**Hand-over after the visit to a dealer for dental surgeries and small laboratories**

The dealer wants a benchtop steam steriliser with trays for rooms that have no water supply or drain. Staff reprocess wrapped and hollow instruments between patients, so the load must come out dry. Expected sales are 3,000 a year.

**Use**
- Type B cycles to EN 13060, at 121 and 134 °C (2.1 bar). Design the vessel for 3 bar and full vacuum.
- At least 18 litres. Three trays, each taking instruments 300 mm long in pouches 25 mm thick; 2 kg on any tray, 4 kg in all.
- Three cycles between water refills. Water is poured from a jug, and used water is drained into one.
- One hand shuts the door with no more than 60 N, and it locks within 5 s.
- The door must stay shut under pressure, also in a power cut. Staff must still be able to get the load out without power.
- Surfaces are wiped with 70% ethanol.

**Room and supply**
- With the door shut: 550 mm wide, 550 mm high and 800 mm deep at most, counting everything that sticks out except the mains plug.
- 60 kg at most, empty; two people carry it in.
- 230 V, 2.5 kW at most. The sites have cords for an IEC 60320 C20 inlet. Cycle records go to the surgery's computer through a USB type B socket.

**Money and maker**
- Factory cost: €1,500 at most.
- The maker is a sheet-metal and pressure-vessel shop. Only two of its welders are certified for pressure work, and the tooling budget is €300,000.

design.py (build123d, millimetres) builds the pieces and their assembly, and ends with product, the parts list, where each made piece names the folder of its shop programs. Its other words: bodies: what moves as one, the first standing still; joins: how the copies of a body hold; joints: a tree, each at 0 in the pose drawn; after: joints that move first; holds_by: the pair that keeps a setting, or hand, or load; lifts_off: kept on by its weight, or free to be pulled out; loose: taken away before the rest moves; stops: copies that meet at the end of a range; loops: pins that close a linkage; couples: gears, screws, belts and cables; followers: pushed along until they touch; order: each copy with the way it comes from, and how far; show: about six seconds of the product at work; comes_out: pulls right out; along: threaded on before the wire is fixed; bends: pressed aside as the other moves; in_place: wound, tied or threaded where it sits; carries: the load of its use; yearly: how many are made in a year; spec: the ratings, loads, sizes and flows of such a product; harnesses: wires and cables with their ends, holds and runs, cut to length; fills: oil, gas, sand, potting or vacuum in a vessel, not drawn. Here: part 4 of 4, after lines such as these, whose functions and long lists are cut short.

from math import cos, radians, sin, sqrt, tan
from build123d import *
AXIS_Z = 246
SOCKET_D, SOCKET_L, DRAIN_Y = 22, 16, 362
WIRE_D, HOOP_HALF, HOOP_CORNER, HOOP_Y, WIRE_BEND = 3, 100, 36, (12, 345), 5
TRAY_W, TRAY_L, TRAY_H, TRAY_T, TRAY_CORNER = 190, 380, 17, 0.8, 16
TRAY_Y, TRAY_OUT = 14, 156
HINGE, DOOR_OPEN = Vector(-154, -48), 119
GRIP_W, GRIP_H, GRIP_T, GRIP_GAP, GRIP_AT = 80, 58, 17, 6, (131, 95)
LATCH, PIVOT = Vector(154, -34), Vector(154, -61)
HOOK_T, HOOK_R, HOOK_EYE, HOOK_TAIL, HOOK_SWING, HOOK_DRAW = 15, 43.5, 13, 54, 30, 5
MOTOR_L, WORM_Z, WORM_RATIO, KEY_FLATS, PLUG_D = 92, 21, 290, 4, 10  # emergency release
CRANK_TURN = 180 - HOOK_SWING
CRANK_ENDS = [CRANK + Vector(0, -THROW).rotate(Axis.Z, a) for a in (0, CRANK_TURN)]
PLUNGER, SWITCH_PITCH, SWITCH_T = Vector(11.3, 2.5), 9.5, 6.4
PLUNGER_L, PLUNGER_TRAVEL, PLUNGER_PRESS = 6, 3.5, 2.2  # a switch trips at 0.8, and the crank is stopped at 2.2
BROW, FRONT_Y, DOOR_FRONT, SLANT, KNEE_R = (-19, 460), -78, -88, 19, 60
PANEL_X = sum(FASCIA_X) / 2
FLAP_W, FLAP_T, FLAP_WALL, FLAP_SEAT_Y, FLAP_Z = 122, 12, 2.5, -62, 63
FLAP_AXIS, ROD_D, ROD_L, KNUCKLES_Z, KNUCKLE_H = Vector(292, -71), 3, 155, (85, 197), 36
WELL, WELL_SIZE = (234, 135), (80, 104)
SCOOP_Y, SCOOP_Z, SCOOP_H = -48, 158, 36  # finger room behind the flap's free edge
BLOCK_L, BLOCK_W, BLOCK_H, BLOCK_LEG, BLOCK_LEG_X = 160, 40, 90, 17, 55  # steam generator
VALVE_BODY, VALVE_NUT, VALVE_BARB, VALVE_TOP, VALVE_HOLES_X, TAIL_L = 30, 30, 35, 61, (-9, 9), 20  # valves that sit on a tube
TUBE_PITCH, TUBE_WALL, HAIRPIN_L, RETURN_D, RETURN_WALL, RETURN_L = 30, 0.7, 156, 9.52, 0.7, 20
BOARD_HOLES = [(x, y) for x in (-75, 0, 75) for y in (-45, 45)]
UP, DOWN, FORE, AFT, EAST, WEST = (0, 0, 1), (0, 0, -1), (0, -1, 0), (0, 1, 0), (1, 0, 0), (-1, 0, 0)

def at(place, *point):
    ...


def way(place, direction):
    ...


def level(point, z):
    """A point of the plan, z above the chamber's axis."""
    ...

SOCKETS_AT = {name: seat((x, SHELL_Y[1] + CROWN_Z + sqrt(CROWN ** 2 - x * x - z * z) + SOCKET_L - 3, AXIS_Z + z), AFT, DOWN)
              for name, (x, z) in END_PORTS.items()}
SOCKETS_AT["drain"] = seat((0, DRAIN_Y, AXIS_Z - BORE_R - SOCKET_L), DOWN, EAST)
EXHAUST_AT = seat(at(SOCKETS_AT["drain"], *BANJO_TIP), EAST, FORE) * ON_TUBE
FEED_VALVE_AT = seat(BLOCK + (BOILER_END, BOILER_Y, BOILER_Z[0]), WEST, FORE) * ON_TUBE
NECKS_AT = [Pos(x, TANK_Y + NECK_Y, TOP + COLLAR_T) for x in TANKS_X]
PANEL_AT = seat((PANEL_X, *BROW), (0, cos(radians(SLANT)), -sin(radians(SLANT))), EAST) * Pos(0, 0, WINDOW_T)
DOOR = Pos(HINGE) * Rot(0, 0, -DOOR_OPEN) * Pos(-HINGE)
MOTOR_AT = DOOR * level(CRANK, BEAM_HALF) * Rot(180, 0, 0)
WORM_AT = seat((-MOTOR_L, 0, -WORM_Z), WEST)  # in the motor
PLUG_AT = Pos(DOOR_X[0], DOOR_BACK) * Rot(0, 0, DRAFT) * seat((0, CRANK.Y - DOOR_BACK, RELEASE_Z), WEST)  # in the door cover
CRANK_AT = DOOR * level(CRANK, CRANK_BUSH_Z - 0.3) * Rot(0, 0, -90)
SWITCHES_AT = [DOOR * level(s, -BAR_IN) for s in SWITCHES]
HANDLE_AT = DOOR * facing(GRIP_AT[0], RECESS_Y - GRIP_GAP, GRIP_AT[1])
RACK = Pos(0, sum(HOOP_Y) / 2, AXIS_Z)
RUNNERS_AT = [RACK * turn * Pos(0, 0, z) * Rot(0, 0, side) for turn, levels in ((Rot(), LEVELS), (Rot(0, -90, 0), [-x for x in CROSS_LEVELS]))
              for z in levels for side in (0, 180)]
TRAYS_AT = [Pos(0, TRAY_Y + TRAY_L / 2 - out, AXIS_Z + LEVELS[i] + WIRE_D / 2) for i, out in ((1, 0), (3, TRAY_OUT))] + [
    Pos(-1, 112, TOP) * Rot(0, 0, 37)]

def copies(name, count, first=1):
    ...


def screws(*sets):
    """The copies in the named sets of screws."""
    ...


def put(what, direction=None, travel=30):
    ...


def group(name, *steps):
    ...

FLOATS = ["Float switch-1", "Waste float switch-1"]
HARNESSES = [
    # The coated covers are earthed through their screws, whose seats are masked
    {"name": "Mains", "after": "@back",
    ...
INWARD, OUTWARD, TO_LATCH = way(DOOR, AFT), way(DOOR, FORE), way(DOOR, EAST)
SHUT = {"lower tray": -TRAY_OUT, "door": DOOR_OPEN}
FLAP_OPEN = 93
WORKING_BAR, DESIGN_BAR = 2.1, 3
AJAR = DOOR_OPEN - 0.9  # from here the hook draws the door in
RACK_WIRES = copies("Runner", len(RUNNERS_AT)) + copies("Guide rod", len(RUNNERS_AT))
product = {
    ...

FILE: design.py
    "joints": [
        # Unlocked, the door swings by hand; locked, the hook holds it
        {"name": "door", "type": "hinge", "on": "cabinet", "moves": "door", "at": level(HINGE, 0).position, "axis": UP,
         "range": [0, DOOR_OPEN], "after": {"lower tray": -TRAY_OUT}, "holds_by": "hand"},
        {"name": "lock", "type": "hinge", "on": "door", "moves": "crank", "at": CRANK_AT.position, "axis": UP,
         "range": [0, CRANK_TURN], "after": SHUT, "holds_by": ["Motor shaft-1", "Lock motor-1"]},
        {"name": "hook", "type": "hinge", "on": "door", "moves": "hook", "at": (DOOR * level(PIVOT, 0)).position, "axis": UP},
        # Emergency release: with the plug out, a 4 mm hexagon key 200 long winds the worm back, 120 turns in all
        {"name": "worm", "type": "hinge", "on": "door", "moves": "worm", "at": (MOTOR_AT * WORM_AT).position, "axis": TO_LATCH},
        {"name": "release plug", "type": "slide", "on": "door", "moves": "release plug", "at": (DOOR * PLUG_AT).position, "axis": way(DOOR * PLUG_AT, UP),
         "range": [0, 8], "after": SHUT, "comes_out": True, "holds_by": ["Release plug-1", "Door cover-1"]},
        *[{"name": f"{end} switch", "type": "slide", "on": "door", "moves": f"{end} plunger", "at": at(place, PLUNGER.X - 3, PLUNGER.Y, SWITCH_T / 2),
           "axis": -TO_LATCH, "range": [-press, PLUNGER_TRAVEL - press]} for end, place, press in zip(("open", "locked"), SWITCHES_AT, (PLUNGER_PRESS, 0))],
        # The roller runs on a PTFE-coated pin, its bore packed with PTFE grease
        {"name": "roller", "type": "hinge", "on": "cabinet", "moves": "roller", "at": level(LATCH, 0).position, "axis": UP},
        {"name": "rack", "type": "slide", "on": "cabinet", "moves": "rack", "at": RACK.position, "axis": FORE, "range": [0, TRAY_L], "comes_out": True},
        *[{"name": name, "type": "slide", "on": "rack", "moves": name, "at": place.position, "axis": FORE, "range": [-out, TRAY_L - out],
           "comes_out": True, "lifts_off": True} for name, place, out in zip(("upper tray", "lower tray"), TRAYS_AT, (0, TRAY_OUT))],
        {"name": "flap", "type": "hinge", "on": "cabinet", "moves": "flap", "at": (FLAP_AXIS.X, FLAP_AXIS.Y, WELL[1]), "axis": UP,
         "range": [0, FLAP_OPEN], "holds_by": "hand"},  # shut, its magnets hold it
        {"name": "filler cap", "type": "slide", "on": "cabinet", "moves": "filler cap", "at": NECKS_AT[0].position, "axis": UP,
         "range": [0, 20], "loose": True, "holds_by": ["Tank cap-1", "Tank top-1"]},
    ],
    "stops": [{"joint": "door", "at": 0, "between": ["Stop screw-1", "Hinge lug-1"]},
              {"joint": "door", "at": DOOR_OPEN, "between": ["Gasket-1", "Rim-1"]},
              *[{"joint": "lock", "at": end, "between": ["Crank pin-1", "Hook-1"]} for end in (0, CRANK_TURN)],
              {"joint": "rack", "at": 0, "between": ["Rack stop-1", "Dished end-1"]},
              {"joint": "upper tray", "at": 0, "between": ["Tray-1", "Backstop-1"]},
              {"joint": "lower tray", "at": -TRAY_OUT, "between": ["Tray-2", "Backstop-1"]},
              {"joint": "flap", "at": 0, "between": ["Magnet-3", "Magnet-2"]},
              {"joint": "flap", "at": FLAP_OPEN, "between": ["Flap-1", "Fascia-1"]}],
    "loops": [{"between": ["hook", "crank"], "type": "slot", "at": (DOOR * level(CRANK_ENDS[0], 0)).position, "axis": UP, "along": TO_LATCH}],
    "couples": [{"follows": "worm", "drive": "lock", "ratio": WORM_RATIO, "between": ["Worm shaft-1", "Motor shaft-1"]}],
    "followers": [{"joint": "open switch", "between": ["Switch plunger-1", "Crank pin-1"], "toward": -1},
                  {"joint": "locked switch", "between": ["Switch plunger-2", "Crank pin-1"], "toward": -1}],
    "bends": [["Gasket-1", "Rim-1"]],
    "harnesses": HARNESSES,
    "order": [
        # Earth nuts and the generator's earth screw are tightened later, over the rings of the mains harness
        put("Base-1"), put(copies("Rivet nut", 4) + ["Tank outlet-4"], DOWN), put(copies("Tie mount", 4, 3) + ["Tank nut-7"], UP),
        group("vessel", put("Chamber shell-1"), put("Port boss-7", DOWN), put("Dished end-1", AFT), put(copies("Port boss", 6), AFT),
              put("Header plate-1", FORE), put("Cradle-1", DOWN, 60), put(["Hinge lug-1", "Hinge lug-2", "Latch fork-1"], FORE), put("Rim-1", FORE, 90),
              put(["Buffer pin-1", "Earth stud-2"], FORE), put("Earth nut-2", AFT),
              *[{"put": [wrap], "in_place": "wound"} for wrap in ("Band heater-1", "Chamber jacket-1", "End jacket-1")],
              put("Elbow-1", DOWN), put("Exhaust valve-1", EAST), {"put": ["Strainer-1"], "path": [(0, 0, 20), (0, -420, 0)]},
              put(["Solenoid valve-1", "Union-1", "Safety valve-1", "Pressure sensor-1", "Pressure switch-1", "Temperature probe-1"], AFT, 50),
              put(copies("Rear pipe", 2), AFT)),
        put("@vessel", UP, 60), put(copies("Vessel bolt", 4), DOWN), {"put": copies("Cradle nut", 2), "path": [(0, 0, 25), (0, 200, 0)]},
        group("generator", put("Boiler tube-1"), put("Generator block-1", EAST, BLOCK_L), put("Generator jacket-1", WEST, BLOCK_L + 30),
              put(copies("Cartridge heater", 2), EAST, BLOCK_L + 10), put(copies("Block set screw", 2) + ["Thermal cut-out-1"], FORE),
              put(screws("cut-out", "bond"), FORE), put("Block probe-1", AFT), put(["Feed valve-1", "Steam elbow-1"], WEST)),
        # The bolts locate the spacers, and are turned in once the block stands on them
        put(copies("Block bolt", 2), DOWN), put(copies("Block spacer", 2), UP, 25), put("@generator", UP, 12), put("Steam pipe-1", AFT),
        put(copies("Foot", 4), DOWN),
        group("electrics", put("Partition-1"), put(copies("Standoff", len(BOARD_HOLES)), WEST),
              put(["Power supply-1", "Relay-1", "Relay-2", "Neutral terminal-1", "Main board-1", *copies("Tie mount", 3, 7)], EAST),
              put(copies("Supply screw", 4), WEST), put(screws("relay", "board"), EAST)),
        put("@electrics", UP, 400), put(screws("partition foot"), DOWN),
        put("Vacuum pump-1", UP, 40), put(screws("vacuum pump"), DOWN),
        group("back", put("Condenser frame-1"), put("Fin pack-1", AFT, 40), put(copies("Hairpin tube", 2), DOWN, HAIRPIN_L),
              put(["Return bend-1", "Hose tail-1"], UP), put("Bypass valve-1", UP),
              put("Fan-1", FORE), put(copies("Fan screw", 4), FORE, 40), put("Back panel-1", AFT, 70),
              put(["Earth stud-1", "Mains inlet-1", "Grommet-3", "Grommet-4", *screws("frame")], AFT, 40), put(copies("Inlet screw", 2), AFT),
              put(["Earth nut-1", "Feed pump-1", "Tie mount-10"], FORE), put(screws("feed pump", "bypass"), AFT)),
        put("@back", AFT, 100), put(screws("back"), AFT), put("Air filter-1", AFT),
        group("tanks", put("Tank deck-1"), put(copies("Tank", 2), UP), put(screws("tank"), DOWN), put(copies("Standpipe", 3), DOWN, 60),
              put(copies("Tank outlet", 3) + copies("Tank nut", 3, 4), UP, 90), put(copies("Tank top", 2), UP), put(FLOATS, UP, 90),
              put(copies("Float nut", 2) + copies("Tank nut", 3) + ["Tie mount-11"], DOWN)),
        {"put": ["@tanks"], "path": [(0, 0, 2), (0, -12, 0), (0, 0, 100)]}, put(screws("header", "partition top"), UP), put(screws("shelf"), AFT),
        group("front", put("Fascia-1"), put(["Magnet-2", "Window-1"], FORE), {"put": ["Display-1", "Key board-1"], "path": [way(PANEL_AT, (0, 0, 4)), (0, 80, 0)]},
              group("sheet", put("Front sheet-1"), put(["Grommet-1", "Grommet-2", "Port grommet-1"], FORE), put("Door sensor-1", AFT)),
              put("@sheet", AFT), put(screws("fascia"), AFT), put(copies("Drain coupling", 2) + ["USB socket-1"], FORE, 100),
              put(copies("Drain nut", 2) + ["USB nut-1"], AFT),
              group("flap", put("Flap-1"), put("Magnet-3", AFT)), put("@flap", FORE), put("Flap rod-1", DOWN, ROD_L + 10)),
        put("@front", FORE, 140), put(screws("front"), DOWN), put("Tie mount-12", AFT),
        put("Roller-1", FORE), put("Latch pin-1", UP, 80), put("Latch clip-1", FORE),
        group("beam", put("Door plate-1"), put(["Upper bar-1", "Lower bar-1"], OUTWARD),
              put(["Plain hinge bush-1", "Crank bush-1", "Stop screw-1"], UP), put(["Hinge bush-1", "Stop screw-2"], DOWN),
              put(["Lock motor-1", "Motor shaft-1", "Worm shaft-1"], UP), put(copies("Motor screw", 4), DOWN, 15),
              put(copies("Limit switch", 2) + copies("Switch plunger", 2) + copies("Tie mount", 2), OUTWARD, 60),
              put(copies("Switch screw", 4), DOWN), put(copies("Switch nut", 4), UP, 10),
              {"put": ["Crank-1"], "path": [(0, 0, -17), TO_LATCH * 90]},
              group("hook", put("Hook-1"), put("Hook bush-1", UP)),
              put("@hook", TO_LATCH, 70), put(copies("Hook spacer", 2), TO_LATCH), put("Hook pin-1", UP, 80), put("Hook clip-1", -TO_LATCH, 20),
              put("Crank pin-1", DOWN, 60), put("Thermal break-1", INWARD), put(["Latch pocket-1", "Hinge trim-1"], INWARD, 40), put("Trim screw-1", INWARD)),
        put("@beam", FORE, 80), put("Hinge pin-1", UP, 100), put("Hinge clip-1", FORE, 15),
        group("lid", put("Lid-1"), put("Lid boss-1", OUTWARD), put("Gasket-1", INWARD), put("Lid shim-1", OUTWARD)),
        put("@lid", INWARD), put("Lid buffer-1", OUTWARD, 50), put("Lid screw-1", OUTWARD, 70),
        group("cover", put("Door cover-1"), put("Door grip-1", OUTWARD), put("Release plug-1", way(DOOR * PLUG_AT, UP)),
              put(["Magnet-1", *copies("Insert", 8)], INWARD)),
        put("@cover", OUTWARD, 70), put(["Upper liner-1", "Lower liner-1"], INWARD), put(copies("Liner screw", 4) + copies("Cover screw", 4), INWARD),
        put("Right panel-1", EAST), put("Left panel-1", WEST), put("Top cover-1", UP, 90),
        put(screws("side")[:4] + screws("top")[:1], EAST), put(screws("side")[4:] + screws("top")[1:], WEST), put(screws("wrap"), AFT),
        put(copies("Filler collar", 2), UP), put(copies("Tank cap", 2), UP),
        group("rack", put(copies("Rack hoop", 2)),
              *[put(name, way(place, WEST), 10) for name, place in zip(RACK_WIRES, RUNNERS_AT * 2)], put(["Backstop-1", "Rack stop-1"], AFT),
              put(copies("Rack peg", 8)[::2], FORE), put(copies("Rack peg", 8)[1::2], AFT),
              put(copies("Rack pad", 8)[::2], AFT), put(copies("Rack pad", 8)[1::2], FORE)),
        put("@rack", FORE, 420), put(copies("Tray", 2), FORE, 420), put("Tray-3", UP),
    ],
    "show": [{"move": {"lower tray": -TRAY_OUT}, "seconds": 1}, {"move": {"door": DOOR_OPEN}, "seconds": 1.5},
             {"move": {"door": DOOR_OPEN, "lock": CRANK_TURN}, "seconds": 0.7}, {"light": True, "seconds": 0.8},
             {"move": {"door": DOOR_OPEN, "lock": 0}, "seconds": 0.7},
             {"move": {"door": 0}, "seconds": 1.5}, {"move": {"lower tray": 0}, "seconds": 1}],
    "carries": [{"on": ["Tray-1"], "newtons": 20}],
    "fills": [{"in": "Tank-1", "of": "water", "litres": 3}],
    "spec": {
        "grams": 54000, "volts": 230, "watts": 2200, "bar": WORKING_BAR, "range_c": [5, 134],
        "wetted": ["Chamber shell-1", "Dished end-1", "Rim-1", "Lid-1", "Gasket-1", "Port boss-1", "Boiler tube-1", "Steam pipe-1", "Strainer-1",
                   "Rack hoop-1", "Runner-1", "Guide rod-1", "Backstop-1", "Rack stop-1", "Rack peg-1", "Rack pad-1", "Tray-1"],
        "meets": ["water", "ethanol", "autoclave"],
        "mates": [["Port boss-5", "G1/4"]],
        "hot": {"Cartridge heater-1": 220, "Cartridge heater-2": 220, "Band heater-1": 150},
        "loads": [{"in": "Chamber shell-1", "bar": DESIGN_BAR}],
        "flows": [{"of": of, "bar": WORKING_BAR, "in": start, "out": end, "bore": 3} for of, start, end in (
            ("steam", at(FEED_VALVE_AT, 2 - VALVE_BARB, 0, 0), at(SOCKETS_AT["steam"], 0, 0, 2 - SOCKET_L)),
            ("steam", at(SOCKETS_AT["drain"], 0, 0, 2 - SOCKET_L), at(EXHAUST_AT, 0, 0, VALVE_BARB - 2)))],
        "work": [{"drive": "lock", "by": "motor", "out": "hook", "travel": HOOK_SWING, "newtons": 7000, "rated": 3500}],
        "acts": [
            {"act": "push cap", "joint": "filler cap", "from": 0, "to": 20, "grip": "Tank cap-1", "at": at(NECKS_AT[0], 0, 0, 10),
             "hold": "Base-1", "by": [["Tank cap-1", "Tank top-1"]], "curve": [[0, 0], [1, 15], [6, 10], [8, 0.2], [20, 0.1]], "source": "worked"},
            {"act": "drawer", "joint": "lower tray", "from": 0, "to": -TRAY_OUT, "grip": "Tray-2", "at": at(TRAYS_AT[1], 0, -TRAY_L / 2, TRAY_H - 2),
             "hold": "Base-1", "by": [["Tray-2", "Runner-7"], ["Tray-2", "Runner-8"]],
             "curve": [[0, 0], [-2, 0.6], [-TRAY_OUT, 0.5]], "source": "worked"},
            {"act": "door", "joint": "door", "from": 0, "to": AJAR, "grip": "Door grip-1", "at": at(HANDLE_AT, 0, 0, GRIP_T), "hold": "Base-1",
             "by": [["Gasket-1", "Rim-1"]], "curve": [[0, 0], [3, 1], [AJAR - 3, 1], [AJAR, 45]], "source": "worked"},
            {"act": "pull the unlocked door open", "joint": "door", "from": AJAR, "to": 0, "grip": "Door grip-1", "at": at(HANDLE_AT, 0, 8 - GRIP_H / 2, GRIP_T - FLAP_WALL),
             "hold": "Base-1", "by": ["suction"], "curve": [[AJAR, 0], [AJAR - 1, 15], [AJAR - 3, 1], [0, 1]], "source": "worked"},
            {"act": "open the service flap", "joint": "flap", "from": 0, "to": FLAP_OPEN, "grip": "Flap-1", "at": (PANEL_X - FLAP_W / 2 + 1, FRONT_Y + FLAP_T, SCOOP_Z),
             "hold": "Base-1", "by": ["Magnet-2", "Magnet-3"], "curve": [[0, 0], [0.2, 8], [5, 1], [FLAP_OPEN, 0.2]], "source": "worked"},
            {"act": "draw the rack out to clean", "joint": "rack", "from": 0, "to": TRAY_L, "grip": "Rack hoop-1", "at": (0, HOOP_Y[0], AXIS_Z + HOOP_HALF),
             "hold": "Base-1", "by": [[pad, "Chamber shell-1"] for pad in copies("Rack pad", 4)],
             "curve": [[0, 0], [2, 5], [TRAY_L - 40, 4], [TRAY_L, 0]], "source": "worked"},
        ],
    },
}
